**Restaurant food delivery robot**

**Who and why**
- Restaurants short of staff buy it from a catering equipment distributor.
- It is a human-like waiter figure on a wheeled base. It carries one tray from kitchen to table, turns to the guest and speaks.
- White with navy accents.

**Volume and maker**
- 150 a year.
- The maker has its own assembly hall and buys from ordinary metal, machining, casting, moulding, printing, rubber, wood and electronics suppliers.

**Tray**
- Gastronorm 1/1, 530 × 325 mm; lifts off for washing.
- 15 kg payload; rim 750 to 1,000 mm above the floor.
- With a full tray, 100 N pressed on any edge must not tip it.

**Size**
- At most 1.7 m high and 600 mm wide.
- Turns on the spot within a 1.1 m circle.
- At most 65 kg, for two people to lift.

**Driving**
- 0.25 m/s among guests, 0.7 m/s on free runs.
- 5 hours on a charge; recharges overnight (10 hours).
- Hard indoor floors, door strips up to 5 mm, an occasional short 1 in 12 ramp.

**Guidance**
- Follows a magnetic floor strip, 30 to 50 mm wide and 1 mm thick.
- Flat 125 kHz table tags lie to its right, centred 75 mm from the strip's middle.
- Both read from up to 30 mm.

**Safety and care**
- Stops before touching a shoe or chair leg ahead.
- Emergency stop within reach; controls fit standard 22 mm panel holes.
- Stands still without power, also on the ramp, yet staff can free it and push it away.
- Drinks spilt over front or sides stay out of the electrics.
- Batteries can be changed without taking the body off.

---

**What a full tray does to the figure**

A tray held out in front of a person-shaped body is the main load. With its middle 330 mm ahead of the spine, 150 N makes 150 × 0.33 = 50 N m, and the empty tray adds a little. That moment runs through arms, shoulders and waist to the floor.

A tray on moving arms would look livelier. But each shoulder would have to hold about 25 N m all day, and no task in the brief needs the movement. The arms are therefore rigid, and the whole robot turns to the guest.

**Six wheels round a floor strip**

The tray needs support well forward, and the strip needs a free lane under the middle. Three wheels, with the drives about 230 mm ahead of the spine and one caster behind, would be simple. The tail corners would then sweep √(290² + 482²) = 563 mm, 13 more than the permitted 550, and the caster would run on the strip.

I put the two drive wheels 100 mm ahead of the spine and a caster under each corner. The tray's rounded corners now sweep farthest, at about 467 mm. The casters stand 215 mm to each side, clear of strip and tags, under a base 580 mm wide. They carry 349 of the empty robot's 559 N, so a sideways push at the shoulder, 1.04 m up, begins to rock it at 349 × 0.215/1.04 = 72 N, or at worst, with the casters' 24 mm trail swung inward, at 64 N. At 175 mm, under a narrower and lighter base, 55 N would do.

On a rigid plate, six wheels would leave the drives hanging over a hollow. So each drive sits on a milled aluminium swing arm that lets its wheel sink 12 mm and rise 8. The spring gives about 136 N at 78 mm from the pivot, against 150 mm for the wheel: 136 × 78/150 = 71 N. The drive's own weight brings this to about 105 N, whatever the tray holds.

**Pull, grip and standing still**

Each wheel has a 24 V, 25 W motor with a 20:1 gearhead, giving 1.47 N m rated and 3 N m peak. On a 53 mm wheel radius the pair pulls 55 N rated and 113 N peak. At 150 rpm the 106 mm wheel runs at 0.83 m/s.

A loaded robot weighs about 705 N. A 1 in 12 ramp takes 59 N for the slope alone, and about 72 N with rolling resistance. That is above the rated pull and below the peak.

Each motor has a spring-applied brake of 0.15 N m. Through the gears the two hold 2 × 0.15 × 20/0.053 = 113 N, or about 123 N with the gears' own friction, twice the slope's pull. A release button feeds the brakes alone, so staff can push a switched-off robot away.

The gearhead carries no wheel load. A C45 axle runs in two sealed 6002 bearings, and a jaw coupling rated at 5 N m passes the torque. The hub is dished, so the tread's middle lies only 6.5 mm outboard of the outer bearing's middle. The two motors nearly meet: 8 mm remain between their tails, which settles the 410 mm track.

**Steel carries the tray, not the shells**

The shells could carry the load, but soft 3 mm plastic with armholes and a screen cutout would creep under a full tray. A welded S235 frame does the work instead.

The column is 40 × 40 × 2 mm box tube. Its weakest section is at the 22 mm cable hole, with a modulus of about 2,170 mm³, so 52 N m gives 24 MPa. With 100 N pressed on the tray's front edge it is 101 N m and 47 MPa. Below it a cross beam spreads the moment to two feet near the stiff, bent-down sides of the 5 mm chassis plate.

Each arm is one 25 × 2 mm tube with a right-angle bend, reaching under the tray's middle. The worst case is a full tray with 100 N pressed on a front corner. That puts 115 N × 0.493 m on the nearer arm, and its half of the full tray adds 26 N m: 83 N m on 770 mm³ gives 108 MPa, under half of yield. Four M6 screws and a dowel fix it to the shoulder.

Two stainless rails carry the tray. Their rubber buffers stand on the hands, the only printed pieces in the load path, which fit over the ends of the tubes. Lips on the rails, under the tray's rim, keep the tray from sliding, and it lifts straight off.

**Skins for 150 figures a year**

Injection tools for a whole torso make no sense at 150 a year. Base cover, chest and back are open shapes, so they are thermoformed in 3 mm ABS with 3 degrees of draft. Skirt, helmet and shoulder balls close in on themselves and would lock on a forming tool; they are rotationally moulded in PA6.

The arm sleeves and elbow halves are small, and are needed 300 and 600 times a year. They are injection moulded in ABS. Small trim with curved backs is printed in nylon powder, and the hands in PETG.

The navy accents on nose and flanks are mostly slots with dark ABS sheets behind them. The sheets are bedded in elastic adhesive all round, so a spill runs down outside. Sealant closes the joint between skirt and base.

A moulded skirt varies in height. So only steel sets the torso's height, and two foam seals at the waist take up the difference.

**Seeing shoes and finding tables**

The track sensor and the tag reader hang on aluminium brackets, 24 mm above the floor. Slots adjust them by 4 mm either way.

Two ultrasonic sensors look ahead from the skirt, but have a blind zone close in. Three infrared sensors therefore look out of the lowest nose slot, 41.5 mm up and set to 0.35 m. With 50 ms of delay the loaded robot stops in about 30 mm from 0.25 m/s, and in about 240 mm from full speed.

**Batteries as ballast, and one loom**

Two 12 V, 22 Ah lead-acid batteries lie low at the rear. Lithium would save perhaps 8 kg, but exactly where weight holds the tail down: 8 × 9.8 × 0.37 = 29 N m about the front casters.

Battery and motor leads stay below the upper deck. Fuses, relay and motor drivers stand on the middle deck, the main board on the upper one. The loom climbs behind the column, branches to screen and buttons on the back, and enters the column for face display and speaker. The stop button cuts the motor relay and drops the brakes without the controller.

**Building it and getting back in**

Drives, casters and sensors go on the chassis first, then column stub, battery hood and decks. Skirt and base cover, already joined, come down over the stub. The column must part at the waist for this, as the 357 mm crossbar could not pass the skirt's 150 × 130 mm mouth. Column, arms, head, chest and back follow, and the tray last.

For service, a hatch opens the skirt's back. Behind the tail door, one clamp frees both batteries.

**Against the brief**

*Tray.* Gastronorm 1/1 and lift-off: met. Rim height: met, 866 mm. Payload of 15 kg: met by calculation at the sections above. Pressing on an edge: met by calculation. At the front edge 100 N makes 27 N m about the front casters, and about 84 N m lifts the rear ones; the side has more in hand.

*Size.* Height 1,502 mm, width 584 mm and turning circle about 934 mm: all met. Mass: the first estimate was 50 kg, and the pieces add up to about 57. Both are under 65; to be weighed.

*Driving.* Speeds: met, 0.83 m/s available. Running time: 73 W × 5 h = 365 Wh of a nominal 528; to be tested. Charging: 15 Ah at 4 A takes about 4 of the 10 hours. That the other 6 are enough for topping up isn't shown yet; it has to be worked out from the batteries' charging curve. Door strips of 5 mm: missed from rest, and to be tested at a roll. From rest, the peak pull lifts the loaded front casters over about 2 mm, reckoned without the give of their soft treads. Ramp: short bursts only, above the motors' rating; to be tested.

*Guidance.* Reading distance: met, 24 mm as set and 28 mm at the top of the slots. Strip and tag positions: met, with a track sensor 110 mm wide over the middle and the reader centred 75 mm to its right.

*Safety and care.* Stopping ahead: missed, as long as nothing safety-rated looks ahead; points 1 and 2 below say what it takes. Emergency stop: met, 968 mm up on the back. Standing still: met by calculation on a dry ramp, where the treads need a grip of 59/(2 × 96) = 0.31, which dry polyurethane gives; open on a wet one, see point 2. Release: met while the batteries still give 18 V, missed below that. 22 mm controls, battery change: met. Spills: missed. A gap round each shoulder ball leads into the torso, above the main board; it needs a seal, which isn't in the model yet, and then a test before release. The 150 a year suit the chosen processes; cost is not worked out.

*Weak spots.* Nothing senses to the side or at tray height, where the tray leads the nose by about 170 mm. The infrared sensors are no safety-rated guard. On a wet floor the tyres slip before full braking. Empty, with the casters swung round, peak thrust could lift the nose, so the controller must ramp its starts. A sideways push of about 64 to 72 N at the shoulder begins to rock the empty robot.

*Still to do.* The model that follows has none of this yet; all six hold up its release.

1. Safety-rated sensors, at shoe and tray height, must cover the way ahead and the tray's sweep, and open the stop loop themselves. They cost running time.
2. Their range must exceed the stopping distance on a wet floor and down the ramp, both to be measured. Ballasted to 65 kg, loaded and nose uphill, the robot pulls with 80 × 9.8/12 = 65 N, which through the swing arm's pivot, 44 mm up, takes 33 × 44/150 = 10 N off each drive wheel: the treads must grip a wet ramp with at least 65/(2 × 95) = 0.34; to be tested.
3. A push test must show what ballast is still needed.
4. Each brake needs a hand release for flat batteries; room for it at the motors' tails has to be found.
5. To ask the buyer: may bevelled strips be laid where the robot could stop at a door?
6. A seal must close the gap round each shoulder ball, and a spill test must follow.

design.py (build123d, millimetres) builds the pieces and their assembly, and ends with product, the parts list, where each made piece names the folder of its shop programs. Its other words: bodies: what moves as one, the first standing still; joins: how the copies of a body hold; joints: a tree, each at 0 in the pose drawn; stops: copies that meet at the end of a range; rolls: how it runs on the floor; springs: their two ends; cables: drawn only; order: each copy with the way it comes from, and how far; show: about six seconds of the product at work; along: threaded on before the wire is fixed; carries: the load of its use; yearly: how many are made in a year; spec: the ratings, loads, sizes and flows of such a product; drives: what moves each axis; tools: tool points with their payload. Part 1 of 3:

FILE: design.py
"""Restaurant food delivery robot: a waiter figure on a magnetic-track chassis. It faces -y; +x is its left."""

import functools
import math
from bisect import bisect
from itertools import accumulate

from build123d import *


SHELL, DRAFT = 3, 3  # wall and draft of the formed shells
GLUE, ELASTIC = 0.1, 0.4  # bond lines of hard and of elastic adhesive

HEM_Z, BASE_TOP = 24, 188
BASE_HALF, BASE_FRONT, BASE_REAR = 290, -318, 252
NOSE_R, TAIL_R, BASE_EDGE_R = 120, 16, 6
NOSE_HALF, NOSE_SWEEP = 250, 26  # straight across the middle, swept back at the corners
BASE_MOUTH, BASE_MOUTH_Y, MOUTH_R = (366, 346), 5, 30
GRILLE, GRILLE_W = [(42, 380), (68, 416), (98, 386)], 12  # height and length of each slot in the nose
CHEVRON, CHEVRON_W = [(32, 125), (64, 157), (210, 157)], 10  # the stepped slot above them, from its middle to one end
GRILLE_RISE = 20  # the slots look upward by so much
BUMPER_W, BUMPER_T, BUMPER_X, BUMPER_END = 10, 2, 244, 224
COVER_SCREW_Y, COVER_SCREW_UP = (-186, -62, 212), 22
# Three infrared sensors look out of the lowest slot, at the height of shoes and chair legs, and are meant to have the robot braked before it touches them.
# They are not safety-rated, so stopping ahead stays missed until sensors that are have been added.
# The lower half of each field is blanked, so that they see neither the floor nor the foot of a ramp.
# Their fields cover the base's whole width from 225 mm ahead, and reach 300 mm or more. With 50 ms of delay the loaded robot stops in 30 mm from 0.25 m/s, and in 240 mm from 0.83 m/s.
INFRARED_X, INFRARED_Z, INFRARED_D, INFRARED_HOLE, INFRARED_L = (160, 0, -160), 41.5, 10, 8, 14
DOOR, DOOR_WAY, DOOR_UP, DOOR_SCREWS = (434, 96), (386, 84), 100, (410, 52)  # the battery door in the tail
LINER_T, NOSE_LINER_W, NOSE_LINER_FOOT, NOSE_LINER_TURN = 2, 450, 27, 56  # sheets that shut the slots from behind, watertight

SKIRT_WALL, SKIRT_TOP = 4, 646
SKIRT_SIDE = [(198, BASE_TOP), (154, 390), (125, SKIRT_TOP)]
SKIRT_FRONT = [(-199, BASE_TOP), (-151, 423), (-116, SKIRT_TOP)]
SKIRT_REAR = [(220, BASE_TOP), (100, SKIRT_TOP)]
SKIRT_CORNER_R, SKIRT_EDGE_R = 38, 6
SKIRT_MOUTH = (150, 130)
SKIRT_SCREWS = [(x, y) for x in (100, -100) for y in (-181, 194)]
VENTS = [((58, 616), (-28, 581), 8), ((73, 567), (-40, 526), 8), ((84, 522), (-49, 468), 10),
         ((98, 466), (-62, 408), 12), ((110, 407), (-84, 345), 16), ((120, 346), (-104, 274), 22)]  # rear end, front end, width
FLANK_LINER, FLANK_LINER_Y = [(152, 254), (52, 630)], 14  # half width and height at its foot and its top; it laps every slot by 5 or more
BEAD_OUT, BEAD_H = 0.8, 6  # the blend from the skirt into the base
CHARGE_X, CHARGE_DOWN, CHARGE_D = 119, 57, 16  # GX16 socket beside the hatch
SONAR_X, SONAR_Z, SONAR_D, SONAR_HOLE = 94, 423, 26, 22
HATCH, HATCH_Z, HATCH_LAP, HATCH_T = (200, 300), 355, 22, 2
HATCH_SCREWS = [(a * (HATCH[0] - HATCH_LAP) / 2, b * (HATCH[1] - HATCH_LAP - 8) / 2) for a in (1, -1) for b in (1, -1)]
RIVET_NUT_D, RIVET_NUT_L, SMALL_NUT_D, SMALL_NUT_L, NUT_HEAD = 7, 11, 6, 9, 1  # M5 and M4, with heads countersunk so deep

# ---- Waist: an acrylic band between two soft seals, which take up the stray of the skirt's height
SEAL_T, SEAL_W, SEAL_SQUEEZE, BAND_T = 10, 15, 4, 12
WAIST, WAIST_Y, WAIST_R = (250, 216), -8, 46
BAND_Z = SKIRT_TOP + SEAL_T
TORSO_FOOT = BAND_Z + BAND_T + SEAL_T - SEAL_SQUEEZE

# Height, half width; depth and fullness of the chest, half width of its flat facet; depth and fullness of the back
TORSO = [(660, 121, 111, 5.5, 110, 96, 4.8), (700, 123, 113, 5.3, 90, 97, 4.6), (780, 132, 121, 4.8, 38, 102, 4.2),
         (870, 144, 127, 4.6, 36, 112, 4.0), (960, 153, 129, 4.4, 40, 120, 4.0), (1030, 158, 127, 4.0, 68, 124, 4.0),
         (1080, 166, 122, 3.4, 110, 125, 4.0), (1122, 192, 113, 2.6, 170, 124, 4.0), (1160, 215, 101, 2.2, 220, 119, 4.0),
         (1182, 213, 91, 2.2, 220, 110, 3.8), (1198, 180, 78, 2.2, 220, 92, 3.2), (1206, 110, 62, 2.1, 220, 68, 2.4),
         (1211, 60, 48, 2.0, 220, 51, 2.0), (1223, 44, 43, 2.0, 220, 43, 2.0), (1246, 43, 42, 2.0, 220, 42, 2.0)]
FACET_FALL, FACET_BLEND = 0.3, 4
SEAM, COLLAR_TOP = 0.3, 1218
LAP_T, FLANK_LAP, FLANK_STRIP, SHOULDER_LAP, SHOULDER_STRIP = 2.4, 20, (684, 970), 12, (74, 1120)  # strips behind the seam: from and to; from x and z on
FLANK_SCREW_Y, FLANK_SCREW_Z, FLANK_BOSS = 12, (720, 860), (13, 11)
BACK_Y = 112  # the flat that carries the controls
ARMHOLE_R, ARMHOLE_Z = 64, 1047
YOKE = [(0, 1026), (62, 1090), (118, 1128), (174, 1184), (178, 1260)]  # its edge, from the tip up to one shoulder
REAR_YOKE = [(174, 1178), YOKE[-1]]  # it runs on over the shoulders
YOKE_R, YOKE_TRIM = 24, 7
BREAST = [(31, 770), (31, 940), (56, 1020), (114, 1089), (140, 1109), (140, 1160)]  # the edge of the raised plate under the yoke, from its foot up
BREAST_UP, BREAST_BEVEL, BREAST_BLEND, BREAST_R = 4, 5, 150, 7.5
BOSS_Z, BOSS_D, BOSS_Y, BOSS_TILT = 1092, 46, -131, 9
SCREEN_Z, SCREEN, SCREEN_CUTOUT, SCREEN_SCREWS = 1072, (204, 124), (180, 100), (190, 110)
BUTTON_X, BUTTON_Z, RELEASE_Z, BUTTON_D = 36, 968, 924, 22  # IEC 60947 22 mm panel holes
BUTTON_PLACES = [(BUTTON_X, BUTTON_Z), (-BUTTON_X, BUTTON_Z), (0, RELEASE_Z)]  # stop, power and brake release

HEAD_Y, HEAD_WALL, HEAD_EDGE_R = 10, 3, 6
HELMET = [(60, 1219), (70, 1238), (92, 1274), (113, 1318), (118, 1360), (111, 1405), (88, 1448), (50, 1479), (16, 1496), (0, 1502)]
HEAD_FOOT = HELMET[0][1]
VISOR_T, VISOR_Z, VISOR_TILT, VISOR_BROW, VISOR_END = 2, 1345, 13, 52, -6
VISOR_CHIN = [((40, -55), 70), ((68, -33), 11), ((88, -46), 18)]  # corners of its lower edge, each with its radius
VISOR_TEMPLE = (125, -8)
EAR_D, EAR_Z, EAR_OUT, EAR_TURN = 52, 1340, 123, 18
WINDOW, WINDOW_UP, WINDOW_R = (170, 72), 6, 14  # behind the visor
HEAD_FLAT, SPEAKER_Z, SOUND_HOLE, SOUND_RINGS = 111, 1356, 4, [(0, 1), (8, 6), (16, 12)]  # the speaker's seat; radius and count of its holes
HEAD_SCREWS, FACE, FACE_Z, FACE_OUT, FACE_SCREW_X = (32, 48), (128, 32, 8), 1338, 46, 58

ARM_X, SHOULDER_Z, BALL_R, ARM_WALL = 203, 1040, 69, 3
ARM_LEAN = 15  # the upper arm leans forward, and the forearm rises, by so much
UPPER_ARM, FOREARM = 305, 205  # shoulder to elbow, elbow to wrist
SLEEVE_R = 44  # where the upper arm meets the shoulder
FOREARM_BLEND, FOREARM_SKIN = 400, [(41, 62), (39.4, 135), (29, FOREARM)]  # radius, and distance from the elbow
ELBOW_R, ELBOW_BEND_R, ELBOW_LEG, SPIGOT = 40, 50, 62, 14
HOOP_TILT, HOOP_AT, HOOP_W, HOOP_T = 55, 45, 9, 2.5
ELBOW_Y = -UPPER_ARM * math.sin(math.radians(ARM_LEAN))
ELBOW_Z = SHOULDER_Z - UPPER_ARM * math.cos(math.radians(ARM_LEAN))
PALM_Z, WRIST_R = 834, 27
HAND = [(-300, 64, 781), (-345, 78, 796), (-385, 78, 812), (-412, 70, 822)]  # y, width and underside
CORE_D, CORE_WALL, CORE_TOP, CORE_REACH = 25, 2, 40, 265
ARM_FLANGE, ARM_FLANGE_UP, ARM_BOLT_PITCH, ARM_BOLT_UP, ARM_DOWEL = (70, 52), 12, 54, (-2, 18), (0, 30)  # the screws lie beside crossbar and neck

# ---- Tray
TRAY, TRAY_Y, TRAY_DEPTH, TRAY_T, TRAY_RIM, TRAY_SLOPE = (530, 325), -330, 15, 0.8, 10, 8  # Gastronorm 1/1
BUFFER_Y, BUFFER_H = (-314, -378), 10
RAIL_T, RAIL_HALF, RAIL_LIP, RAIL_PAD, RAIL_PAD_Y = 3, 153, 17, 4, 100
RAIL_OUT, RAIL_TAB = TRAY[0] / 2 - TRAY_RIM + 0.5 - ARM_X, 40  # the lip beside the tray: how far out, and how wide
RAIL_WIDTHS = [(48, 64), (140, 24)]  # distance from its middle, and width there
RAIL_Z = PALM_Z + BUFFER_H
TRAY_Z = RAIL_Z + RAIL_T + RAIL_PAD
DISH_D, DISH_AT = 215, (-25, -335)

# ---- Chassis
THIN, PLATE, FRAME_T, THICK = 2, 4, 5, 6  # the four steel sheets
CHASSIS_Z = 80  # the height of the casters
FLOOR = CHASSIS_Z + FRAME_T
CHASSIS_FRONT, CHASSIS_REAR, CHASSIS_SIDE_FROM, CHASSIS_SIDE_FOOT = -288, 240, -262, 38
DRIVE_WINDOW = [(84, 36), (84, 54), (224, 54)]  # a quarter of it, about the axles' middle
FLOOR_WINDOW, FLOOR_WINDOW_X, FLOOR_WINDOW_Y = (100, 54), 78, (108, 199)  # under the batteries

# ---- Drives
# The axles lie about 30 mm ahead of the loaded robot's centre of mass. Each wheel is sprung down with 105 N, whatever the tray holds; the casters bear the rest.
TRACK, AXLE_Y, WHEEL_D, WHEEL_W, HUB_D = 410, -100, 106, 32, 90
AXLE_Z = WHEEL_D / 2
SWING_X, SWING, SWING_HEAD, SWING_TAIL, SWING_BOSS, SWING_R = 155, (40, 80), 84, 12, 32, 3
MOTOR_TAP, BLOCK_TAP = 14, 8
GEARHEAD, GEARHEAD_L, GEARHEAD_PCD, GEARHEAD_OFFSET = 80, 43, 94, 15  # 80 mm frame gearhead, M5 screws on a 94 circle
MOTOR_D, MOTOR_L, BRAKE_D, BRAKE_L, ENCODER_D, ENCODER_L, SHAFT_D = 60, 58, 44, 20, 36, 10, 10
MOTOR_Z = AXLE_Z + GEARHEAD_OFFSET
SWING_FOOT = MOTOR_Z - SWING[1] / 2
PILOT_D, PILOT_L, BLOCK_D, BLOCK_L, BLOCK_FLANGE, BLOCK_FLANGE_T, BLOCK_PCD = 38, 3, 42, 28, 62, 6, 50
AXLE_D, BEARING_D, BEARING_W = 15, 32, 9  # 6002, clearance C3
FIXED_SEAT, FREE_SEAT, BEARING_FLOAT = BEARING_D - 0.01, BEARING_D + 0.02, 0.3  # M7 for the inner bearing; G7 for the outer one, which finds its own place
AXLE_SEAT, AXLE_NOSE = AXLE_D + 0.01, AXLE_D - 0.03  # ground m5 under the bearings, f7 in the hub
AXLE_COLLAR, AXLE_COLLAR_L, SPACER_D, HUB_GAP = 19, 2.5, 19, 4
KEY, KEY_L, KEY_DEPTH = 5, 14, 3  # DIN 6885
COUPLING_D, COUPLING_HUB = 25, 10
WHEEL_OUT = TRACK / 2 + WHEEL_W / 2 - SWING_X - SWING[0] / 2  # from the swing arm to the wheel's outer face
PIVOT_Y, PIVOT_Z, PIVOT_D = 50, SWING_FOOT + SWING_BOSS / 2, 12
DROOP, BUMP = 4.5, 3  # degrees of the swing arm: the wheel sinks 12 mm and rises 8; foot and crest of a 1 in 12 ramp ask 7.4
BUSH_D, BUSH_L, BUSH_FLANGE, BUSH_FLANGE_T = 16, 6, 22, 2
PIVOT_L = SWING[0] + 2 * BUSH_FLANGE_T + 0.8
LUG_W, LUG_FOOT, LUG_HOLE, LUG_PITCH = 42, 36, 26, 22
SPRING_Y, SPRING_D, SPRING_WIRE, SPRING_FREE, SPRING_COILS = -28, 30, 2.8, 62, 5
SPRING_Z = SWING_FOOT + SWING_TAIL
SPRING_L = CHASSIS_Z - SPRING_Z
POST_D, POST_WAY, GUIDE_D, WASHER_D, WASHER_T = 10, 14, 22, 18, 1.6  # ISO 7093 M6
GUIDE_Z = round(SPRING_Z + (PIVOT_Y - SPRING_Y + GUIDE_D / 2) * math.tan(math.radians(BUMP)), 1)
POST_Z = round(PIVOT_Z - SWING_BOSS / 2 / math.cos(math.radians(DROOP)) - (PIVOT_Y - SPRING_Y + WASHER_D / 2) * math.tan(math.radians(DROOP)), 1)

# ---- Casters: one at each corner, clear of the floor strip and the cards
CASTER_X, CASTER_Y, CASTER_D, CASTER_W, CASTER_TRAIL, CASTER_HOLES, CASTER_T = 215, (-248, 185), 63, 22, 24, 48, 3
CASTER_WASHER = (10, 5.3, 0, 1)  # ISO 7089 M5; it keeps the screw's tip below the batteries' floor

# ---- Column and shoulders
# Only steel sets the torso's height: the column is bolted to its stub at the waist, and no screw joins it to the skirt.
COLUMN, COLUMN_WALL, BEAM_HALF, BEAM_Z, DRAIN_D = 40, 2, 240, FLOOR + 30, 8
FOOT_W, FOOT_H, FOOT_OUT, FOOT_HOLE, FOOT_PITCH = 88, 55, 32, 21, 68
CROSSBAR, CAP_PLATE, CAP_BOLTS, CAP_DOWEL_X, LOOM_HOLE, END_PLATE_D = 30, (84, 88), (60, 64), 33, 18, 80
WAIST_ARM, WAIST_PLAY, WAIST_PLATE_Z = 30, 0.5, BAND_Z + (BAND_T - THICK) / 2
STUB_TOP, COLUMN_HEAD, COLUMN_TOP = WAIST_PLATE_Z - THICK, 52, SHOULDER_Z - CROSSBAR / 2 - THICK
CROSSBAR_HALF = ARM_X - CORE_D / 2 - 2 * THICK
LOOM_IN_Z, GROMMET_D = 800, 22
NECK_TOP, NECK_SCREW_Z, NECK_FLANGE_D = FACE_Z + 20, (FACE_Z - 9, FACE_Z + 9), 74
STRAP, STRAP_LEG_X, STRAP_POST_X, TORSO_POST_D = (138, 30), 38, 60, 12
STRAPS = [(COLUMN / 2, 928), (CORE_D / 2, 1150)]  # y of the front face, and height

# ---- Batteries, decks and electrics
# The sealed batteries lie on their sides with the poles to the rear; with the door and one clamp off, they slide out.
BATTERY, BATTERY_X, BATTERY_Y, BATTERY_POLES, POLE, POLE_SUNK = (77, 181, 167), 97, 64, (26, 78), (12, 12, 8), 4
BATTERY_Z, BATTERY_END = FLOOR + BATTERY[0] / 2, BATTERY_Y + BATTERY[2]
FOAM_PAD, FOAM_T, FOAM_ROOM, FOAM_X, FOAM_Y = (40, 24), 6, 4, (32, 150), 140  # squeezed by a third, before, beside and above each battery
HOOD_END, HOOD_FOOT, HOOD_HOLE, HOOD_SCREW_Y, HOOD_LIP = 160, 24, 15, (86, 140), 60
HOOD_HALF, HOOD_H, HOOD_FRONT = BATTERY_X + BATTERY[1] / 2 + FOAM_ROOM + THIN, BATTERY[0] + FOAM_ROOM + THIN, BATTERY_Y - FOAM_ROOM
STAY_D, CLAMP, CLAMP_T = 12, (100, 24), 8
DECK_T, PILLAR_D, PILLAR_X, PILLAR_L, DECK_EAR = 3, 16, 80, 130, 36
LOW_PILLARS = [(s * PILLAR_X, y) for y in (-32, 44) for s in (1, -1)]
HIGH_PILLARS = [(s * PILLAR_X, y) for y in (61, 143) for s in (1, -1)]
MID_HALF, TOP_HALF, DECK_FRONT, DECK_REAR = 172, 136, 26, 154
MID_Z = FLOOR + PILLAR_L + DECK_T
TOP_Z = MID_Z + PILLAR_L + DECK_T
REAR_WAY = (85, 120)
DECK_WAYS = [(s * REAR_WAY[0], REAR_WAY[1]) for s in (1, -1)]
TRACK_WAY, READER_WAY = (44, -255), (-45, -42)  # grommets in the chassis
DIN_Y, DIN_L, DIN_SCREW_X = 100, 140, 56  # EN 60715 rail, 35 x 7.5
CHARGE_FUSE_X, FUSE_X, BREAKER_X, PLUS_X, RELAY_X, MINUS_X = 56, 37, 18, -4, -29, -54
CHARGE_PLUG, CHARGE_PLUG_AT = (30, 14, 12), (112, 145)
MODULE_L, MODULE_H, MODULE_POLES = 80, 46, 32
BOARD_T, DRIVER_STANDOFF, MAIN_STANDOFF = 1.6, 8, 12  # they leave 5 and 9 mm under the boards
CHIP_AT, HEAT_PAD = (10, 0), (24, 22)  # the H-bridge on its board, and the pad that leads its heat into the deck
EARTH = (-50, 38)
DRIVER, DRIVER_HOLES, DRIVER_AT = (62, 50), (54, 42), (133, 108)
DRIVER_PLUGS = {"supply": (-12, -16), "motor": (14, -16), "signal": (0, 18)}
MAIN, MAIN_HOLES, MAIN_Y = (140, 110), [(x, y) for y in (50, -50) for x in (65, 0, -65)], 84
MAIN_PLUGS = {"right encoder": (-51, 47), "right driver": (-35, 47), "supply": (-19, 47), "relay": (17, 47), "left driver": (35, 47), "left encoder": (51, 47),
              "right brake": (-9, 34), "left brake": (7, 34), "reader": (-62, 31), "right sonar": (-62, 13), "voice": (-62, -6), "release": (-62, -26),
              "left sonar": (62, 30), "radio": (62, 9), "track": (62, -10), "charger": (62, -25),
              "switch": (-44, -47), "stop": (-20, -47), "screen": (18, -47), "face": (44, -47),
              "left infrared": (20, -35), "middle infrared": (5, -35), "right infrared": (-10, -35)}
INFRARED_PLUGS = [name for name in MAIN_PLUGS if name.endswith("infrared")]
BOX, BOX_EARS, BOX_AT = (44, 64, 22), 78, (111, 76)  # radio on the left, voice module on the right
SENSOR_W, SENSOR_FOOT, SENSOR_HOLE, SENSOR_PITCH, SENSOR_SLOT = 68, 28, 18, 44, 8
TRACK_SENSOR, TRACK_SENSOR_Y, READER, READER_AT = (110, 22, 22), -244, (68, 40, 22), (-75, 135)
SENSOR_Z, SENSOR_SCREW_Z = 24, 35  # the underside of both, above a floor strip 30 wide and 56 below the steel

LOW = (Align.CENTER, Align.CENTER, Align.MIN)
HIGH = (Align.CENTER, Align.CENTER, Align.MAX)
LEAN = math.tan(math.radians(DRAFT))
SIDES = (1, -1)
CLEAR = {3: 3.4, 4: 4.5, 5: 5.5, 6: 6.6, 8: 9}  # ISO 273 clearance holes
ACROSS, ALONG = (0, 90, 0), (90, 0, 0)  # turn a cylinder to lie along x, along y
FLIP = Rot(180, 0, 0)


def slab(x0, x1, y0, y1, z0, z1):
    return Solid.make_box(x1 - x0, y1 - y0, z1 - z0, Plane((x0, y0, z0)))


def rod(d, start, way, length):
    return Solid.make_cylinder(d / 2, length, Plane(start, z_dir=way))


def both_ways(half):
    """Points from the middle outward, completed by their mirror image."""
    return [(-x, z) for x, z in half[::-1] if x] + list(half)


def corners(length, width):
    return [(a * length / 2, b * width / 2) for a in SIDES for b in SIDES]


def polar(diameter, angles):
    return [(diameter / 2 * math.cos(math.radians(a)), diameter / 2 * math.sin(math.radians(a))) for a in angles]


def band(path, thickness):
    """The section of a strip that follows a middle line of straights and arcs."""
    edges = []
    for side in SIDES:
        for edge in Wire(path).order_edges():
            points = [[round(c, 6) for c in edge @ t + (edge % t).rotate(Axis.Z, 90) * side * thickness / 2] for t in (0, 0.5, 1)]
            edges.append(Edge.make_line(points[0], points[2]) if edge.geom_type == GeomType.LINE else Edge.make_three_point_arc(*points))
    half = len(edges) // 2
    return Face(Wire(edges + [Edge.make_line(edges[0] @ 0, edges[half] @ 0), Edge.make_line(edges[half - 1] @ 1, edges[-1] @ 1)]))


def bent(thickness, *middle):
    """The section of a bent sheet, with an inside radius of one thickness."""
    with BuildLine(mode=Mode.PRIVATE) as line:
        FilletPolyline(*middle, radius=1.5 * thickness)
    return band(line.edges(), thickness)


def turned(*outline):
    """A body of revolution about z, from radii and heights."""
    return Solid.revolve(Face(Wire.make_polygon([(r, 0, z) for r, z in outline])), 360, Axis.Z)


def facing(point, way):
    """z points that way."""
    return Plane(Vector(point), z_dir=way).location


def upright(points, z):
    return [Pos(x, y, z) for x, y in points]


def hanging(points, z):
    return [Pos(x, y, z) * FLIP for x, y in points]


def nut_holes(seats, d, wall):
    """Countersunk holes for rivet nuts; each seat's z points out of the wall."""
    hole = turned((0, 0.5), (d / 2 + NUT_HEAD + 0.5, 0.5), (d / 2, -NUT_HEAD), (d / 2, -wall - 1), (0, -wall - 1))
    return [seat * hole for seat in seats]


# ---------------------------------------------------------------- base cover

def base_profile(grow, sweep=0):
    """The base from the side, grown by so much; it runs on below the hem."""
    foot, top = HEM_Z - 20, BASE_TOP + grow
    front, rear = BASE_FRONT + sweep - grow, BASE_REAR + grow
    with BuildSketch(mode=Mode.PRIVATE) as side:
        Polygon((front - 20 * LEAN, foot), (rear + 20 * LEAN, foot), (rear - (top - HEM_Z) * LEAN, top), (front + (top - HEM_Z) * LEAN, top), align=None)
        fillet(side.vertices().group_by(Axis.Y)[-1].sort_by(Axis.X)[0], NOSE_R + grow)
        fillet(side.vertices().group_by(Axis.Y)[-1].sort_by(Axis.X)[-1], TAIL_R + grow)
    return side.sketch.face()


def base_flank(side):
    """The plane of one side of the base; its x runs along the robot, its origin lies at the hem."""
    return Plane((side * BASE_HALF, 0, HEM_Z), x_dir=(0, side, 0), z_dir=(side, 0, LEAN))


@functools.cache
def base_body(grow):
    wide = BASE_HALF + 10
    corner = NOSE_SWEEP * (wide - NOSE_HALF) / (BASE_HALF - NOSE_HALF)
    crease = NOSE_HALF + grow / 4
    with BuildPart(mode=Mode.PRIVATE) as base:
        stations = ((-wide - grow / 4, corner), (-crease, 0), (crease, 0), (wide + grow / 4, corner))
        loft([Plane.YZ.offset(x) * base_profile(grow, sweep) for x, sweep in stations], ruled=True)
        for side in SIDES:
            split(bisect_by=base_flank(side).offset(grow), keep=Keep.BOTTOM)
        flanks = [base.faces().sort_by(Axis.X)[k] for k in (0, -1)]
        fillet([e for f in flanks for e in f.edges() if e.center().Z > HEM_Z], BASE_EDGE_R + grow)
    return base.part


BASE_BACK = Plane((0, BASE_REAR, HEM_Z), x_dir=(-1, 0, 0), z_dir=(0, 1, LEAN))
GRILLE_FACE = Plane((0, BASE_FRONT, 0), x_dir=(1, 0, 0), z_dir=Vector(0, -1, 0).rotate(Axis.X, -GRILLE_RISE))
DOOR_SEAT = BASE_BACK.location * Pos(0, DOOR_UP)
DOOR_NUTS = [DOOR_SEAT * Pos(*p) for p in corners(*DOOR_SCREWS)]
NOSE_FACE = Plane((0, BASE_FRONT, HEM_Z), x_dir=(1, 0, 0), z_dir=(0, -1, LEAN))
INFRARED_SEATS = [NOSE_FACE.offset(-SHELL - GLUE).location * Pos(x, INFRARED_Z - HEM_Z) for x in INFRARED_X]
COVER_SEATS = [base_flank(side).location * Pos(side * y, COVER_SCREW_UP) for side in SIDES for y in COVER_SCREW_Y]


def in_nose(x, z):
    """The point of the nose at that height, about."""
    centre = BASE_TOP - NOSE_R
    return Vector(x, BASE_FRONT + (z - HEM_Z) * LEAN + NOSE_R - math.sqrt(NOSE_R ** 2 - max(z - centre, 0) ** 2), z)


def grille_lines():
    """The middle line of each slot, as seen along the slots, and its width."""
    lines = [([(side * (length - GRILLE_W) / 2, z) for side in SIDES], GRILLE_W) for z, length in GRILLE] + [(both_ways(CHEVRON), CHEVRON_W)]
    return [([(x, GRILLE_FACE.to_local_coords(in_nose(x, z)).Y) for x, z in line], width) for line, width in lines]


def base_mouth():
    with BuildSketch(mode=Mode.PRIVATE) as mouth:
        with Locations((0, BASE_MOUTH_Y)):
            RectangleRounded(*BASE_MOUTH, MOUTH_R)
    return mouth.sketch


def door_opening():
    with BuildSketch(Plane(DOOR_SEAT), mode=Mode.PRIVATE) as opening:
        RectangleRounded(*DOOR_WAY, 6)
    return opening.sketch


def make_base_cover():
    with BuildPart() as cover:
        add(base_body(0))
        split(bisect_by=Plane.XY.offset(HEM_Z))
        add(base_body(-SHELL), mode=Mode.SUBTRACT)
        with BuildSketch(Plane.XY.offset(BASE_TOP)):
            add(base_mouth())
            with Locations(*SKIRT_SCREWS):
                Circle(CLEAR[6] / 2)
        extrude(amount=-2 * SHELL, mode=Mode.SUBTRACT)
        with BuildSketch(GRILLE_FACE):
            for line, width in grille_lines():
                for a, b in zip(line, line[1:]):
                    SlotCenterPoint(((a[0] + b[0]) / 2, (a[1] + b[1]) / 2), b, width)
        extrude(amount=NOSE_R / 3, both=True, mode=Mode.SUBTRACT)
        with Locations(*COVER_SEATS):
            Cylinder(CLEAR[6] / 2, 3 * SHELL, mode=Mode.SUBTRACT)
        extrude(door_opening(), amount=SHELL + 1, both=True, mode=Mode.SUBTRACT)
        add(nut_holes(DOOR_NUTS, RIVET_NUT_D, SHELL), mode=Mode.SUBTRACT)
    return cover.part


def make_battery_door():
    return flat(HATCH_T, DOOR, 8, [(CLEAR[6], corners(*DOOR_SCREWS))])


def nose_line(grow, sweep, low, turn, end=None):
    """Up the nose from the height low, round its arc by turn degrees (or all the way), and along the top to end."""
    arc = base_profile(grow, sweep).edges().filter_by(GeomType.CIRCLE).sort_by(Axis.X)[0]
    start, top = sorted((arc @ 0, arc @ 1), key=lambda p: p.Y)
    spoke = start - arc.arc_center
    edges = [Edge.make_line(start - Vector(LEAN, 1) * (start.Y - low), start),
             Edge.make_three_point_arc(start, *(arc.arc_center + spoke.rotate(Axis.Z, -turn * k) for k in (0.5, 1)))]
    return edges + ([Edge.make_line(top, (end, top.Y))] if end else [])


def make_top_bumper():
    with BuildPart() as strip:
        with BuildSketch(Plane.YZ):
            add(band(nose_line(BUMPER_T / 2, 0, HEM_Z + 1, 90 - DRAFT, BUMPER_END), BUMPER_T))
        extrude(amount=BUMPER_W / 2, both=True)
    return strip.part


def make_side_bumper():
    with BuildPart() as strip:
        with BuildSketch():
            with Locations((0, -HEM_Z)):
                add(band(nose_line(-BASE_EDGE_R - BUMPER_W / 2, NOSE_SWEEP, HEM_Z + 1, 90 - DRAFT, BUMPER_END), BUMPER_W))
        extrude(amount=BUMPER_T / 2, both=True)
    return strip.part


def make_nose_liner():
    with BuildPart() as liner:
        with BuildSketch(Plane.YZ):
            add(band(nose_line(-SHELL - GLUE - LINER_T / 2, 0, NOSE_LINER_FOOT, NOSE_LINER_TURN), LINER_T))
        extrude(amount=NOSE_LINER_W / 2, both=True)
        with Locations(*INFRARED_SEATS):
            Cylinder(INFRARED_HOLE / 2, 3 * LINER_T, mode=Mode.SUBTRACT)
    return liner.part


# ---------------------------------------------------------------- skirt and waist

def arc_through(points):
    """Centre and radius of the circle through three points."""
    arc = Edge.make_three_point_arc(*points)
    return (arc.arc_center.X, arc.arc_center.Y), arc.radius


SKIRT_BACK_LEAN = math.degrees(math.atan2(SKIRT_REAR[0][0] - SKIRT_REAR[1][0], SKIRT_TOP - BASE_TOP))
SKIRT_BACK = Plane((0, SKIRT_REAR[0][0] - (HATCH_Z - BASE_TOP) * math.tan(math.radians(SKIRT_BACK_LEAN)), HATCH_Z),
                   x_dir=(-1, 0, 0), z_dir=(0, 1, math.tan(math.radians(SKIRT_BACK_LEAN))))
CHARGE_SEAT = SKIRT_BACK.location * Pos(-CHARGE_X, -CHARGE_DOWN)
SKIRT_NUTS, HATCH_NUTS = hanging(SKIRT_SCREWS, BASE_TOP), [SKIRT_BACK.location * Pos(*p) for p in HATCH_SCREWS]


@functools.cache
def skirt_sides(wall):
    """Hollow flanks and front, a flat back, running on past foot and waist; wall: how far inside the skin."""
    (side_x, side_z), side_r = arc_through(SKIRT_SIDE)
    (front_y, front_z), front_r = arc_through(SKIRT_FRONT)
    with BuildPart(mode=Mode.PRIVATE) as body:
        add(slab(-BASE_HALF, BASE_HALF, BASE_FRONT, BASE_REAR, BASE_TOP - 20, SKIRT_TOP + 20))
        with Locations(*[Location((side * side_x, 0, side_z), (90, 0, 90)) for side in SIDES]):
            Cylinder(side_r + wall, 1000, mode=Mode.SUBTRACT)
        with Locations(Location((0, front_y, front_z), (0, 90, 0))):
            Cylinder(front_r + wall, 1000, mode=Mode.SUBTRACT)
        split(bisect_by=SKIRT_BACK.offset(-wall), keep=Keep.BOTTOM)
        fillet([e for e in body.edges() if e.bounding_box().size.Z > 100], SKIRT_CORNER_R - wall)
    return body.part


@functools.cache
def skirt_body(wall):
    with BuildPart(mode=Mode.PRIVATE) as body:
        add(skirt_sides(wall))
        add(slab(-BASE_HALF, BASE_HALF, BASE_FRONT, BASE_REAR, BASE_TOP + wall, SKIRT_TOP - wall), mode=Mode.INTERSECT)
        fillet([e for e in body.edges() if e.bounding_box().size.Z < 1], SKIRT_EDGE_R - wall)
    return body.part


def vent_slots():
    with BuildSketch(Plane.YZ, mode=Mode.PRIVATE) as slots:
        for a, b, width in VENTS:
            SlotCenterPoint(((a[0] + b[0]) / 2, (a[1] + b[1]) / 2), b, width)
    return slots.sketch


def sonar_seat(side):
    """On the skirt's front, z outward."""
    (y, z), r = arc_through(SKIRT_FRONT)
    out = Vector(0, -math.sqrt(r * r - (z - SONAR_Z) ** 2), z - SONAR_Z) / r
    return Plane(Vector(side * SONAR_X, y, z) - out * r, x_dir=(1, 0, 0), z_dir=out)


def hatch_opening():
    with BuildSketch(SKIRT_BACK, mode=Mode.PRIVATE) as opening:
        RectangleRounded(HATCH[0] - 2 * HATCH_LAP, HATCH[1] - 2 * HATCH_LAP, MOUTH_R)
    return opening.sketch


def make_skirt():
    with BuildPart() as skirt:
        add(skirt_body(0))
        add(skirt_body(SKIRT_WALL), mode=Mode.SUBTRACT)
        with BuildSketch(Plane.XY.offset(BASE_TOP)):
            add(base_mouth())
        with BuildSketch(Plane.XY.offset(SKIRT_TOP)):
            RectangleRounded(*SKIRT_MOUTH, MOUTH_R)
        with BuildSketch(Plane(CHARGE_SEAT)):
            Circle(CHARGE_D / 2 + 0.1)
        extrude(amount=SKIRT_WALL + 1, both=True, mode=Mode.SUBTRACT)
        add(nut_holes(SKIRT_NUTS + HATCH_NUTS, RIVET_NUT_D, SKIRT_WALL), mode=Mode.SUBTRACT)
        extrude(hatch_opening(), amount=SKIRT_WALL + 1, both=True, mode=Mode.SUBTRACT)
        extrude(vent_slots(), amount=BASE_HALF, both=True, mode=Mode.SUBTRACT)
        with Locations(*[sonar_seat(side) for side in SIDES]):
            Cylinder(SONAR_HOLE / 2, 4 * SKIRT_WALL, mode=Mode.SUBTRACT)
    return skirt.part


def make_flank_liner():
    """It lies inside the left flank."""
    (x, z), r = arc_through(SKIRT_SIDE)
    r += SKIRT_WALL + GLUE + LINER_T / 2
    (wide, low), (narrow, high) = FLANK_LINER
    middle = Edge.make_three_point_arc(*[(x - math.sqrt(r * r - (z - at) ** 2), at) for at in (low, (low + high) / 2, high)])
    with BuildPart() as liner:
        with BuildSketch(Plane.XZ):
            add(band([middle], LINER_T))
        extrude(amount=wide + 1, both=True)
        with BuildSketch(Plane.YZ):
            Polygon(*both_ways([(wide, low - LINER_T), (narrow, high + LINER_T)]), align=None)
        extrude(amount=BASE_HALF, both=True, mode=Mode.INTERSECT)
    return liner.part


def make_skirt_bead():
    """Sealant in the groove round the skirt's foot: the flanks run into the base, and nothing spilt gets under them."""
    with BuildPart() as bead:
        add(skirt_sides(-BEAD_OUT))
        add(slab(-BASE_HALF, BASE_HALF, BASE_FRONT, BASE_REAR, BASE_TOP, BASE_TOP + BEAD_H), mode=Mode.INTERSECT)
        add(skirt_sides(SKIRT_WALL), mode=Mode.SUBTRACT)
        add(skirt_body(0), mode=Mode.SUBTRACT)
    return bead.part


def make_service_hatch():
    with BuildPart() as hatch:
        with BuildSketch():
            RectangleRounded(*HATCH, 12)
            with Locations(*HATCH_SCREWS):
                Circle(CLEAR[6] / 2, mode=Mode.SUBTRACT)
        extrude(amount=HATCH_T)
    return hatch.part


def waist_outline(inset):
    with BuildSketch(mode=Mode.PRIVATE) as outline:
        with Locations((0, WAIST_Y)):
            RectangleRounded(WAIST[0] - 2 * inset, WAIST[1] - 2 * inset, WAIST_R - inset)
    return outline.sketch


def waist_ring(thickness):
    with BuildPart() as hoop:
        with BuildSketch():
            add(waist_outline(0))
            add(waist_outline(SEAL_W), mode=Mode.SUBTRACT)
        extrude(amount=thickness)
    return hoop.part


def make_waist_seal():
    return waist_ring(SEAL_T)


def make_waist_band():
    return waist_ring(BAND_T)


# ---------------------------------------------------------------- torso

def evened(rows, count):
    """Rows at even steps, on curves that pass through the given ones and never overshoot them."""
    steps = [math.hypot(b[0] - a[0], b[1] - a[1]) for a, b in zip(rows, rows[1:])]
    rates = [[(v - u) / h for u, v in zip(a, b)] for a, b, h in zip(rows, rows[1:], steps)]
    slopes = [rates[0], *([2 * p * q / (p + q) if p * q > 0 else 0 for p, q in zip(a, b)] for a, b in zip(rates, rates[1:])), rates[-1]]
    run, out = [0, *accumulate(steps)], []
    for i in range(count):
        s = i * run[-1] / (count - 1)
        k = min(bisect(run, s) - 1, len(steps) - 1)
        t, h = (s - run[k]) / steps[k], steps[k]
        out.append([(1 + 2 * t) * (1 - t) ** 2 * a + t * (1 - t) ** 2 * h * p + t * t * (3 - 2 * t) * b + t * t * (t - 1) * h * q
                    for a, b, p, q in zip(rows[k], rows[k + 1], slopes[k], slopes[k + 1])])
    return out


def torso_section(z, half, depth, fullness, facet, side, count=16):
    """Points round one half of the torso (side -1: the chest), from past the seam on its left to past the seam on its right."""
    fine = []
    drop = LEAN * math.sin(math.pi / 2 * max(min((z - 1080) / 100, (TORSO[-1][0] - z) / 34, 1), 0)) ** 2  # draft on top of the shoulders
    for k in range(201):
        turn = k * math.pi / 400
        y = depth * math.sin(turn) ** (2 / fullness)
        x = (half - LEAN * y) * abs(math.cos(turn)) ** (2 / fullness)
        fall = FACET_FALL * (x - facet + math.hypot(x - facet, FACET_BLEND)) / 2 / half if side < 0 else 0
        fine.append(Vector(x, side * y * (1 - fall), z - drop * y))
    run = [0, *accumulate((b - a).length for a, b in zip(fine, fine[1:]))]
    spots = [(bisect(run, s := run[-1] * k / count) - 1, s) for k in range(count)]
    step = run[-1] / count
    left = [*(Vector(half + LEAN * past, -side * past, z + drop * past) for past in (2 * step, step)), *(fine[i] + (fine[i + 1] - fine[i]) * ((s - run[i]) / (run[i + 1] - run[i])) for i, s in spots)]
    return [*left, Vector(0, fine[-1].Y, fine[-1].Z), *(Vector(-p.X, p.Y, p.Z) for p in left[::-1])]


@functools.cache
def torso_body(side, grow):
    """One half of the torso, solid, with its skin moved out by grow; it runs on past seam, waist and collar."""
    grid = [torso_section(r[0], r[1], *(r[2:4] if side < 0 else r[5:7]), r[4], side) for r in evened(TORSO, 46)]
    wires = []
    for i, row in enumerate(grid):
        below, above, points = grid[max(i - 1, 0)], grid[min(i + 1, len(grid) - 1)], []
        for k, p in enumerate(row):
            out = (row[min(k + 1, len(row) - 1)] - row[max(k - 1, 0)]).cross(above[k] - below[k]).normalized() * side
            points.append(p + (out if 0 < i < len(grid) - 1 else Vector(out.X, out.Y)) * grow)
        wires.append(Wire([Edge.make_spline(points, parameters=list(range(len(points)))), Edge.make_line(points[-1], points[0])]))
    return Solid.make_loft(wires)


def torso_half(side, outer, inner):
    with BuildPart(mode=Mode.PRIVATE) as half:
        add(torso_body(side, outer) & slab(-300, 300, *((-300, -SEAM) if side < 0 else (SEAM, BACK_Y + outer)), TORSO_FOOT, COLLAR_TOP))
        room = torso_body(side, inner)
        add(room if side < 0 else room & slab(-300, 300, -300, BACK_Y + inner, 0, 2000), mode=Mode.SUBTRACT)
    return half.part


BACK_FACE = Plane((0, BACK_Y, 0), x_dir=(-1, 0, 0), z_dir=(0, 1, 0))
BACK_SCREWS = [(side * STRAP_POST_X, z) for _, z in STRAPS for side in SIDES]
SCREEN_HOLES = [(x, SCREEN_Z + z) for x, z in corners(*SCREEN_SCREWS)]


def flank_seat(side, z):
    """On the back's flank, just behind the seam; z outward."""
    rows = evened(TORSO, 200)
    (z0, x0, *_), (z1, x1, *_) = next((a, b) for a, b in zip(rows, rows[1:]) if b[0] > z)
    slope = (x1 - x0) / (z1 - z0)
    return facing((side * (x0 + slope * (z - z0) - LEAN * FLANK_SCREW_Y), FLANK_SCREW_Y, z), (side, LEAN, -slope))


FLANK_SEATS = [flank_seat(side, z) for side in SIDES for z in FLANK_SCREW_Z]


def armhole():
    with BuildSketch(Plane.YZ, mode=Mode.PRIVATE) as hole:
        with Locations((0, ARMHOLE_Z)):
            Circle(ARMHOLE_R)
    return hole.sketch


def screen_cutout():
    with BuildSketch(BACK_FACE, mode=Mode.PRIVATE) as cutout:
        with Locations((0, SCREEN_Z)):
            RectangleRounded(*SCREEN_CUTOUT, 9)
    return cutout.sketch


def breast_outline(inset):
    with BuildSketch(Plane.XZ, mode=Mode.PRIVATE) as plate:
        edge = [(x - inset / 2 * x / BREAST[-1][0], z) for x, z in BREAST]  # the skin leans outward toward the shoulders
        Polygon(*both_ways(edge), align=None)
        fillet(plate.vertices().filter_by_position(Axis.Y, BREAST[1][1], BREAST[3][1]), BREAST_BLEND)
        fillet(plate.vertices().group_by(Axis.Y)[0], BREAST[0][0] - SHELL)
        add(Plane.XZ.to_local_coords(yoke_outline(YOKE, YOKE_TRIM + 1)), mode=Mode.SUBTRACT)
        fillet([v for v in plate.vertices() if abs(abs(v.X) - edge[-1][0]) < 0.01], BREAST_R)
        if inset:
            offset(amount=-inset)
    return plate.sketch


@functools.cache
def breastplate(wall):
    """What stands out of the chest, solid, with a bevel that lets the sheet draw; wall: how far inside its skin."""
    with BuildPart(mode=Mode.PRIVATE) as plate:
        extrude(breast_outline(0.45 * wall).moved(Pos(0, -BACK_Y / 2, 0)), amount=BACK_Y, dir=(0, -1, 0))
        add(torso_body(-1, BREAST_UP - wall), mode=Mode.INTERSECT)
        chamfer(plate.faces().filter_by(GeomType.BSPLINE).sort_by(SortBy.AREA)[-1].edges(), BREAST_BEVEL)
    return plate.part


def make_chest():
    with BuildPart() as chest:
        add(torso_half(-1, 0, -SHELL))
        add(breastplate(0) - torso_body(-1, -SHELL / 2))
        add(breastplate(SHELL), mode=Mode.SUBTRACT)
        extrude(armhole(), amount=BASE_HALF, both=True, mode=Mode.SUBTRACT)
    return chest.part


def make_back():
    with BuildPart() as back:
        add(torso_half(1, 0, -SHELL))
        extrude(armhole(), amount=BASE_HALF, both=True, mode=Mode.SUBTRACT)
        with BuildSketch(BACK_FACE):
            add(BACK_FACE.to_local_coords(screen_cutout()))
            with Locations(*SCREEN_HOLES):
                Circle(CLEAR[4] / 2)
            with Locations(*BACK_SCREWS):
                Circle(CLEAR[6] / 2)
            with Locations(*BUTTON_PLACES):
                Circle(BUTTON_D / 2 + 0.15)
        extrude(amount=2 * SHELL, both=True, mode=Mode.SUBTRACT)
        with Locations(*FLANK_SEATS):
            Cylinder(CLEAR[6] / 2, 3 * SHELL, mode=Mode.SUBTRACT)
    return back.part


def lap_strip(width, x, low, high):
    """One half is bonded into the chest along its left seam, and the back slides over the other."""
    room = slab(x, BASE_HALF, -width, 0, low, high)
    with BuildPart(mode=Mode.PRIVATE) as strip:
        add(torso_body(-1, -SHELL - GLUE) & room)
        add(torso_body(-1, -SHELL - GLUE - LAP_T), mode=Mode.SUBTRACT)
        mirror(about=Plane.XZ)
    return strip.part


@functools.cache
def make_left_flank_strip():
    """Two bosses take the screws of the back's flank."""
    seats = [Plane(seat).offset(-SHELL) for seat in FLANK_SEATS[:len(FLANK_SCREW_Z)]]
    with BuildPart() as strip:
        add(lap_strip(FLANK_LAP, 0, *FLANK_STRIP))
        with Locations(*seats):
            Cylinder(FLANK_BOSS[0] / 2, FLANK_BOSS[1], align=HIGH)
            Cylinder(3, FLANK_BOSS[1] - 2, align=HIGH, mode=Mode.SUBTRACT)
    return strip.part


def make_right_flank_strip():
    with BuildPart() as strip:
        add(make_left_flank_strip())
        mirror(about=Plane.YZ, mode=Mode.REPLACE)
    return strip.part


def make_shoulder_strip():
    return lap_strip(SHOULDER_LAP, *SHOULDER_STRIP, COLLAR_TOP)


def yoke_outline(edge, grow=0):
    with BuildSketch(Plane.XZ, mode=Mode.PRIVATE) as vee:
        Polygon(*both_ways(edge), align=None)
        fillet(vee.vertices().filter_by_position(Axis.Y, 0, COLLAR_TOP), YOKE_R)
        if grow:
            offset(amount=grow)
    return vee.sketch


def yoke_half(side, edge):
    with BuildPart() as yoke:
        add(torso_half(side, GLUE + SHELL, GLUE))
        extrude(yoke_outline(edge), amount=-side * 300, mode=Mode.INTERSECT)
    return yoke.part


def yoke_trim(side, edge):
    """A soft strip that covers the yoke's cut edge."""
    with BuildPart() as trim:
        add(torso_half(side, GLUE + SHELL + 1, GLUE))
        extrude(yoke_outline(edge, YOKE_TRIM) - yoke_outline(edge, GLUE), amount=-side * 300, mode=Mode.INTERSECT)
    return trim.part


def make_yoke():
    return yoke_half(-1, YOKE)


def make_yoke_trim():
    return yoke_trim(-1, YOKE)


def make_rear_yoke():
    return yoke_half(1, REAR_YOKE)


def make_rear_yoke_trim():
    return yoke_trim(1, REAR_YOKE)


def make_chest_boss():
    with BuildPart() as boss:
        with Locations(Location((0, BOSS_Y, BOSS_Z), (90 - BOSS_TILT, 0, 0))):
            Cylinder(BOSS_D / 2, 14, align=HIGH)
        fillet(boss.edges().filter_by(GeomType.CIRCLE).sort_by(Axis.Y)[0], 3)
        add(torso_body(-1, 2 * GLUE + SHELL), mode=Mode.SUBTRACT)
    return boss.part


def chest_bracket(strap_y, z):
    """A pad bonded into the chest, with two legs that reach back to a strap of the frame."""
    with BuildPart() as bracket:
        add(slab(-STRAP_LEG_X - 14, STRAP_LEG_X + 14, -140, -84, z - 16, z + 16))
        add(slab(-STRAP_LEG_X, STRAP_LEG_X, -130, -80, z - 20, z + 20) & torso_body(-1, -SHELL - 4), mode=Mode.SUBTRACT)
        with BuildSketch(Plane.XZ.offset(-strap_y)):
            with Locations(*[(side * STRAP_LEG_X, z) for side in SIDES]):
                Circle(8)
        extrude(amount=140 + strap_y)
        add(torso_body(-1, -SHELL - GLUE) + slab(-100, 100, -20, 40, z - 30, z + 30), mode=Mode.INTERSECT)
        for side in SIDES:
            add(rod(6, (side * STRAP_LEG_X, strap_y, z), (0, -1, 0), 11), mode=Mode.SUBTRACT)
    return bracket.part


def make_lower_chest_bracket():
    return chest_bracket(*STRAPS[0])


def make_upper_chest_bracket():
    return chest_bracket(*STRAPS[1])


# ---------------------------------------------------------------- head

VISOR_PLACE = Pos(0, 0, VISOR_Z) * Rot(VISOR_TILT, 0, 0)
HELMET_NUTS = hanging([(x, y - HEAD_Y) for x, y in corners(*HEAD_SCREWS)], HEAD_FOOT)
SOUND_SEATS = [Plane((x, HEAD_FLAT, SPEAKER_Z + z), z_dir=(0, 1, 0)).location for r, count in SOUND_RINGS for x, z in polar(2 * r, range(0, 360, 360 // count))]


@functools.cache
def helmet_body(wall):
    """The helmet, solid; wall: how far inside its skin."""
    skin = Edge.make_spline([Vector(*p) for p in HELMET])
    points = [skin @ (k / 16) + (skin % (k / 16)).rotate(Axis.Z, 90) * wall for k in range(16)] + [Vector(0, HELMET[-1][1] - wall)]
    start = points[0] - (skin % 0) * 10
    with BuildPart(mode=Mode.PRIVATE) as body:
        with BuildSketch(Plane.XZ) as half:
            with BuildLine():
                Spline(start, *points)
                Polyline(points[-1], (0, start.Y), start)
            make_face()
            split(bisect_by=Plane.XZ.offset(-HEAD_FOOT - wall), keep=Keep.BOTTOM)
            fillet(half.vertices().sort_by(Axis.X)[-1], HEAD_EDGE_R - wall)
        revolve()
    return body.part.rotate(Axis.Z, 50)


def helmet_room(wall):
    """The same with a flat at the back, for the speaker."""
    return helmet_body(wall) & slab(-200, 200, -200, HEAD_FLAT - wall, 0, 2000)


def helmet_window():
    with BuildSketch(Plane.XZ, mode=Mode.PRIVATE) as window:
        with Locations((0, WINDOW_UP)):
            RectangleRounded(*WINDOW, WINDOW_R)
    return window.sketch.face()


def make_helmet():
    with BuildPart() as helmet:
        add(helmet_room(0))
        add(helmet_room(HEAD_WALL), mode=Mode.SUBTRACT)
        extrude(VISOR_PLACE * helmet_window(), amount=200, mode=Mode.SUBTRACT)
        with BuildSketch(Plane.XY.offset(HEAD_FOOT)):
            with Locations((0, -HEAD_Y)):
                Circle(CORE_D / 2 + 0.5)
        extrude(amount=HEAD_WALL + 1, mode=Mode.SUBTRACT)
        add(nut_holes(HELMET_NUTS, RIVET_NUT_D, HEAD_WALL), mode=Mode.SUBTRACT)
        with Locations(*SOUND_SEATS):
            Cylinder(SOUND_HOLE / 2, 3 * HEAD_WALL, mode=Mode.SUBTRACT)
    return helmet.part

def visor_outline():
    """Seen from the front, along the visor's own axis."""
    with BuildSketch(Plane.XZ, mode=Mode.PRIVATE) as outline:
        Polygon(*both_ways([p for p, _ in VISOR_CHIN] + [VISOR_TEMPLE, (VISOR_TEMPLE[0], VISOR_BROW)]), align=None)
        for (x, z), radius in VISOR_CHIN:
            fillet([v for v in outline.vertices() if math.dist((abs(v.X), v.Y), (x, z)) < 0.01], radius)
    return outline.sketch


def visor_body(grow):
    return VISOR_PLACE.inverse() * helmet_body(-GLUE - grow)


def make_visor():
    with BuildPart() as visor:
        add(visor_body(VISOR_T))
        add(visor_body(0), mode=Mode.SUBTRACT)
        extrude(visor_outline().moved(Pos(0, VISOR_END, 0)), amount=200, mode=Mode.INTERSECT)
    return visor.part


def make_ear():
    """Along x from the head's axis."""
    with BuildPart() as ear:
        add(rod(EAR_D, (EAR_OUT, 0, EAR_Z), (-1, 0, 0), 16))
        fillet(ear.edges().filter_by(GeomType.CIRCLE).sort_by(Axis.X)[-1], 3)
        add(helmet_body(-GLUE), mode=Mode.SUBTRACT)
    return ear.part


# ---------------------------------------------------------------- arms: about the shoulder or the elbow, the upper arm along z, the forearm along -y

SOCKET_R, SOCKET_CONE, PIN_DRAFT = ELBOW_R - ARM_WALL, 2.4, 0.012
SHOULDER_MOUTHS = [(2 * SOCKET_R - 2, (0, 0, -1)), (END_PLATE_D + 4, (-1, 0, 0))]


def make_shoulder():
    with BuildPart() as ball:
        Sphere(BALL_R)
        Sphere(BALL_R - ARM_WALL, mode=Mode.SUBTRACT)
        for d, way in SHOULDER_MOUTHS:
            add(rod(d, (0, 0, 0), way, BALL_R), mode=Mode.SUBTRACT)
    return ball.part


def make_shoulder_hoop():
    """It arches over the shoulder from one side of the sleeve to the other; about its own axis."""
    with BuildPart() as hoop:
        Sphere(BALL_R + HOOP_T)
        Sphere(BALL_R + GLUE, mode=Mode.SUBTRACT)
        with Locations((0, 0, -HOOP_AT)):
            Box(3 * BALL_R, 3 * BALL_R, HOOP_W, mode=Mode.INTERSECT)
        Cylinder(SLEEVE_R + 0.2, 2 * BALL_R, rotation=(HOOP_TILT, 0, 0), align=HIGH, mode=Mode.SUBTRACT)
    return hoop.part


def make_upper_arm():
    """A sleeve whose top is a seat for the shoulder."""
    end, seat = ELBOW_LEG - UPPER_ARM, BALL_R + GLUE
    rim, lip = ((r, -math.sqrt(seat ** 2 - r ** 2)) for r in (SLEEVE_R, SLEEVE_R - ARM_WALL))
    with BuildPart() as arm:
        with BuildSketch(Plane.YZ):
            with BuildLine():
                Polyline(rim, (ELBOW_R, end), (SOCKET_R + SOCKET_CONE, end), (SOCKET_R, end + SOCKET_CONE), (SOCKET_R + PIN_DRAFT * SPIGOT, end + SPIGOT), lip)
                RadiusArc(lip, rim, -seat)
            make_face()
        revolve()
    return arm.part


def elbow_body(wall):
    """The elbow, solid, with a pointed plug at each end; wall: how far inside its skin."""
    fit, tip = SOCKET_R - ELASTIC - wall, ELBOW_LEG + SPIGOT - wall
    with BuildPart(mode=Mode.PRIVATE) as elbow:
        with BuildLine():
            FilletPolyline((0, 0, ELBOW_LEG - wall), (0, 0, 0), (0, wall - ELBOW_LEG, 0), radius=ELBOW_BEND_R)
        with BuildSketch(Plane.XY.offset(ELBOW_LEG - wall)):
            Circle(ELBOW_R - wall)
        sweep()
        plug = turned((0, ELBOW_LEG - wall), (fit + SOCKET_CONE, ELBOW_LEG - wall), (fit, ELBOW_LEG + SOCKET_CONE - wall), (fit, tip), (0, tip + 0.4 * fit))
        add([plug, plug.rotate(Axis.X, 90)])
    return elbow.part


def make_elbow_half():
    """Two alike close round the core's bend; a plug at each end enters the sleeve and bears on the core."""
    with BuildPart() as elbow:
        add(elbow_body(0))
        add(elbow_body(ARM_WALL), mode=Mode.SUBTRACT)
        for way in ((0, 0, 1), (0, -1, 0)):
            add(rod(CORE_D + 2 * GLUE, Vector(way) * ELBOW_LEG, way, ELBOW_LEG), mode=Mode.SUBTRACT)
        split(bisect_by=Plane.YZ.offset(GLUE / 2))
    return elbow.part


def make_forearm():
    """Along z from the elbow; a boss at the wrist bears on the core."""
    bore, boss, floor = CORE_D / 2 + GLUE, FOREARM - 12, FOREARM - ARM_WALL
    with BuildPart() as arm:
        with BuildSketch(Plane.XZ):
            with BuildLine():
                skin = FilletPolyline(*FOREARM_SKIN, radius=FOREARM_BLEND)
                room = FilletPolyline((SOCKET_R, ELBOW_LEG + SPIGOT), *[(r - ARM_WALL, min(s, floor)) for r, s in FOREARM_SKIN[1:]], radius=FOREARM_BLEND)
                Polyline(skin @ 0, (SOCKET_R + SOCKET_CONE, ELBOW_LEG), (SOCKET_R + PIN_DRAFT * SPIGOT, ELBOW_LEG + SOCKET_CONE), room @ 0)
                Polyline(skin @ 1, (bore, FOREARM), (bore + 0.15, boss + 0.6), (bore + 0.75, boss), (bore + 2.2, boss), (bore + 2.4, floor), room @ 1)
            make_face()
        revolve()
    return arm.part


FOREARM_WAY = Vector(0, -1, 0).rotate(Axis.X, -ARM_LEAN)
WRIST = Plane(Vector(0, ELBOW_Y, ELBOW_Z) + FOREARM_WAY * FOREARM, x_dir=(1, 0, 0), z_dir=FOREARM_WAY)


def hand(side):
    """Palm up, and the thumb points outward; about the wrist. Mostly under the tray"""
    with BuildPart(mode=Mode.PRIVATE) as palm:
        with BuildSketch(WRIST):
            RectangleRounded(2 * WRIST_R, 2 * WRIST_R, WRIST_R - 1)
        for y, width, under in HAND:
            high = PALM_Z + 3 - under
            with BuildSketch(Plane.XZ.offset(-y)):
                with Locations((0, under + high / 2)):
                    RectangleRounded(width, high, min(0.45 * high, 22))
        loft()
        root = Vector(side * 22, HAND[0][0] - 6, PALM_Z - 16)
        thumb = rod(20, root, Vector(side * 0.55, -1, 0.08).normalized(), 58)
        add(thumb.fillet(9, [thumb.edges().filter_by(GeomType.CIRCLE).sort_by(Axis.Y)[0]]))
        split(bisect_by=Plane.XY.offset(PALM_Z), keep=Keep.BOTTOM)
        with Locations(*[(x, HAND[-1][0], PALM_Z) for x in (-18, 0, 18)]):
            Box(2, 40, 60, mode=Mode.SUBTRACT)  # between the fingers
        for y in BUFFER_Y:
            add(rod(6, (0, y, PALM_Z), (0, 0, -1), 9), mode=Mode.SUBTRACT)
    bore, depth = CORE_D / 2 + 0.2, CORE_REACH - FOREARM + 1
    with BuildPart() as whole:
        add(WRIST.to_local_coords(palm.part))
        add(turned((0, 0), (bore + 0.6, 0), (bore, 0.6), (bore, depth), (0, depth + bore)), mode=Mode.SUBTRACT)
    return whole.part


def make_left_hand():
    return hand(1)


def make_right_hand():
    return hand(-1)


def make_arm_core():
    with BuildPart() as core:
        with BuildLine():
            FilletPolyline((0, 0, UPPER_ARM + CORE_TOP), (0, 0, 0), (0, -CORE_REACH, 0), radius=ELBOW_BEND_R)
        with BuildSketch(Plane.XY.offset(UPPER_ARM + CORE_TOP)):
            Circle(CORE_D / 2)
            Circle(CORE_D / 2 - CORE_WALL, mode=Mode.SUBTRACT)
        sweep()
    return core.part


ARM_BOLTS = [(side * ARM_BOLT_PITCH / 2, up) for up in ARM_BOLT_UP for side in SIDES]
DOWEL_D, DOWEL_L = 4, 10
DOWEL_SEAT, DOWEL_WAY = DOWEL_D - 0.02, DOWEL_D + 0.2


def flat(thickness, size, radius, holes=()):
    """A plate with round corners; holes: pairs of a diameter and its places."""
    with BuildPart() as plate:
        with BuildSketch():
            RectangleRounded(*size, radius)
            for d, places in holes:
                with Locations(*places):
                    Circle(d / 2, mode=Mode.SUBTRACT)
        extrude(amount=thickness)
    return plate.part


def make_arm_flange():
    with BuildPart() as flange:
        with BuildSketch():
            with Locations((0, ARM_FLANGE_UP)):
                RectangleRounded(*ARM_FLANGE, 5)
            for d, places in ((6, ARM_BOLTS), (DOWEL_SEAT, [ARM_DOWEL])):
                with Locations(*places):
                    Circle(d / 2, mode=Mode.SUBTRACT)
        extrude(amount=THICK)
    return flange.part


def make_tray_rail():
    """Widest over the hand, where it is bent most. Its three lips stand under the tray's rim: before, behind and beside it. Turned round, it serves the other hand."""
    top, half, out = RAIL_LIP, RAIL_HALF + RAIL_T / 2, RAIL_OUT + RAIL_T / 2
    edge = both_ways([(y, width / 2) for y, width in [*RAIL_WIDTHS, (half + RAIL_T, RAIL_WIDTHS[-1][1])]])
    with BuildPart() as rail:
        with BuildSketch(Plane.YZ):
            add(bent(RAIL_T, (-half, top), (-half, RAIL_T / 2), (half, RAIL_T / 2), (half, top)))
        extrude(amount=RAIL_WIDTHS[0][1], both=True)
        with BuildSketch():
            Polygon(*[(x, y) for y, x in edge], *[(-x, y) for y, x in edge[::-1]], align=None)
        extrude(amount=top, mode=Mode.INTERSECT)
        with BuildSketch(Plane.XZ):
            add(bent(RAIL_T, (0, RAIL_T / 2), (out, RAIL_T / 2), (out, top)))
        extrude(amount=RAIL_TAB / 2, both=True)
        with Locations(*[(0, side * (y - TRAY_Y), 0) for y in BUFFER_Y for side in SIDES]):
            Cylinder(CLEAR[5] / 2, RAIL_T, align=LOW, mode=Mode.SUBTRACT)
    return rail.part


# ---------------------------------------------------------------- chassis

LUG_X = [SWING_X + side * PIVOT_L / 2 for side in SIDES]
LUG_PLACES = [Pos(side * x, PIVOT_Y, CHASSIS_Z) * Rot(0, 0, 90 - 90 * side * way) * FLIP for side in SIDES for x, way in zip(LUG_X, SIDES)]
LUG_HOLES = [(LUG_HOLE, side * LUG_PITCH / 2) for side in SIDES]
FOOT_PLACES = [Rot(0, 0, 90 - 90 * side) * Pos(BEAM_HALF, 0, FLOOR) for side in SIDES]
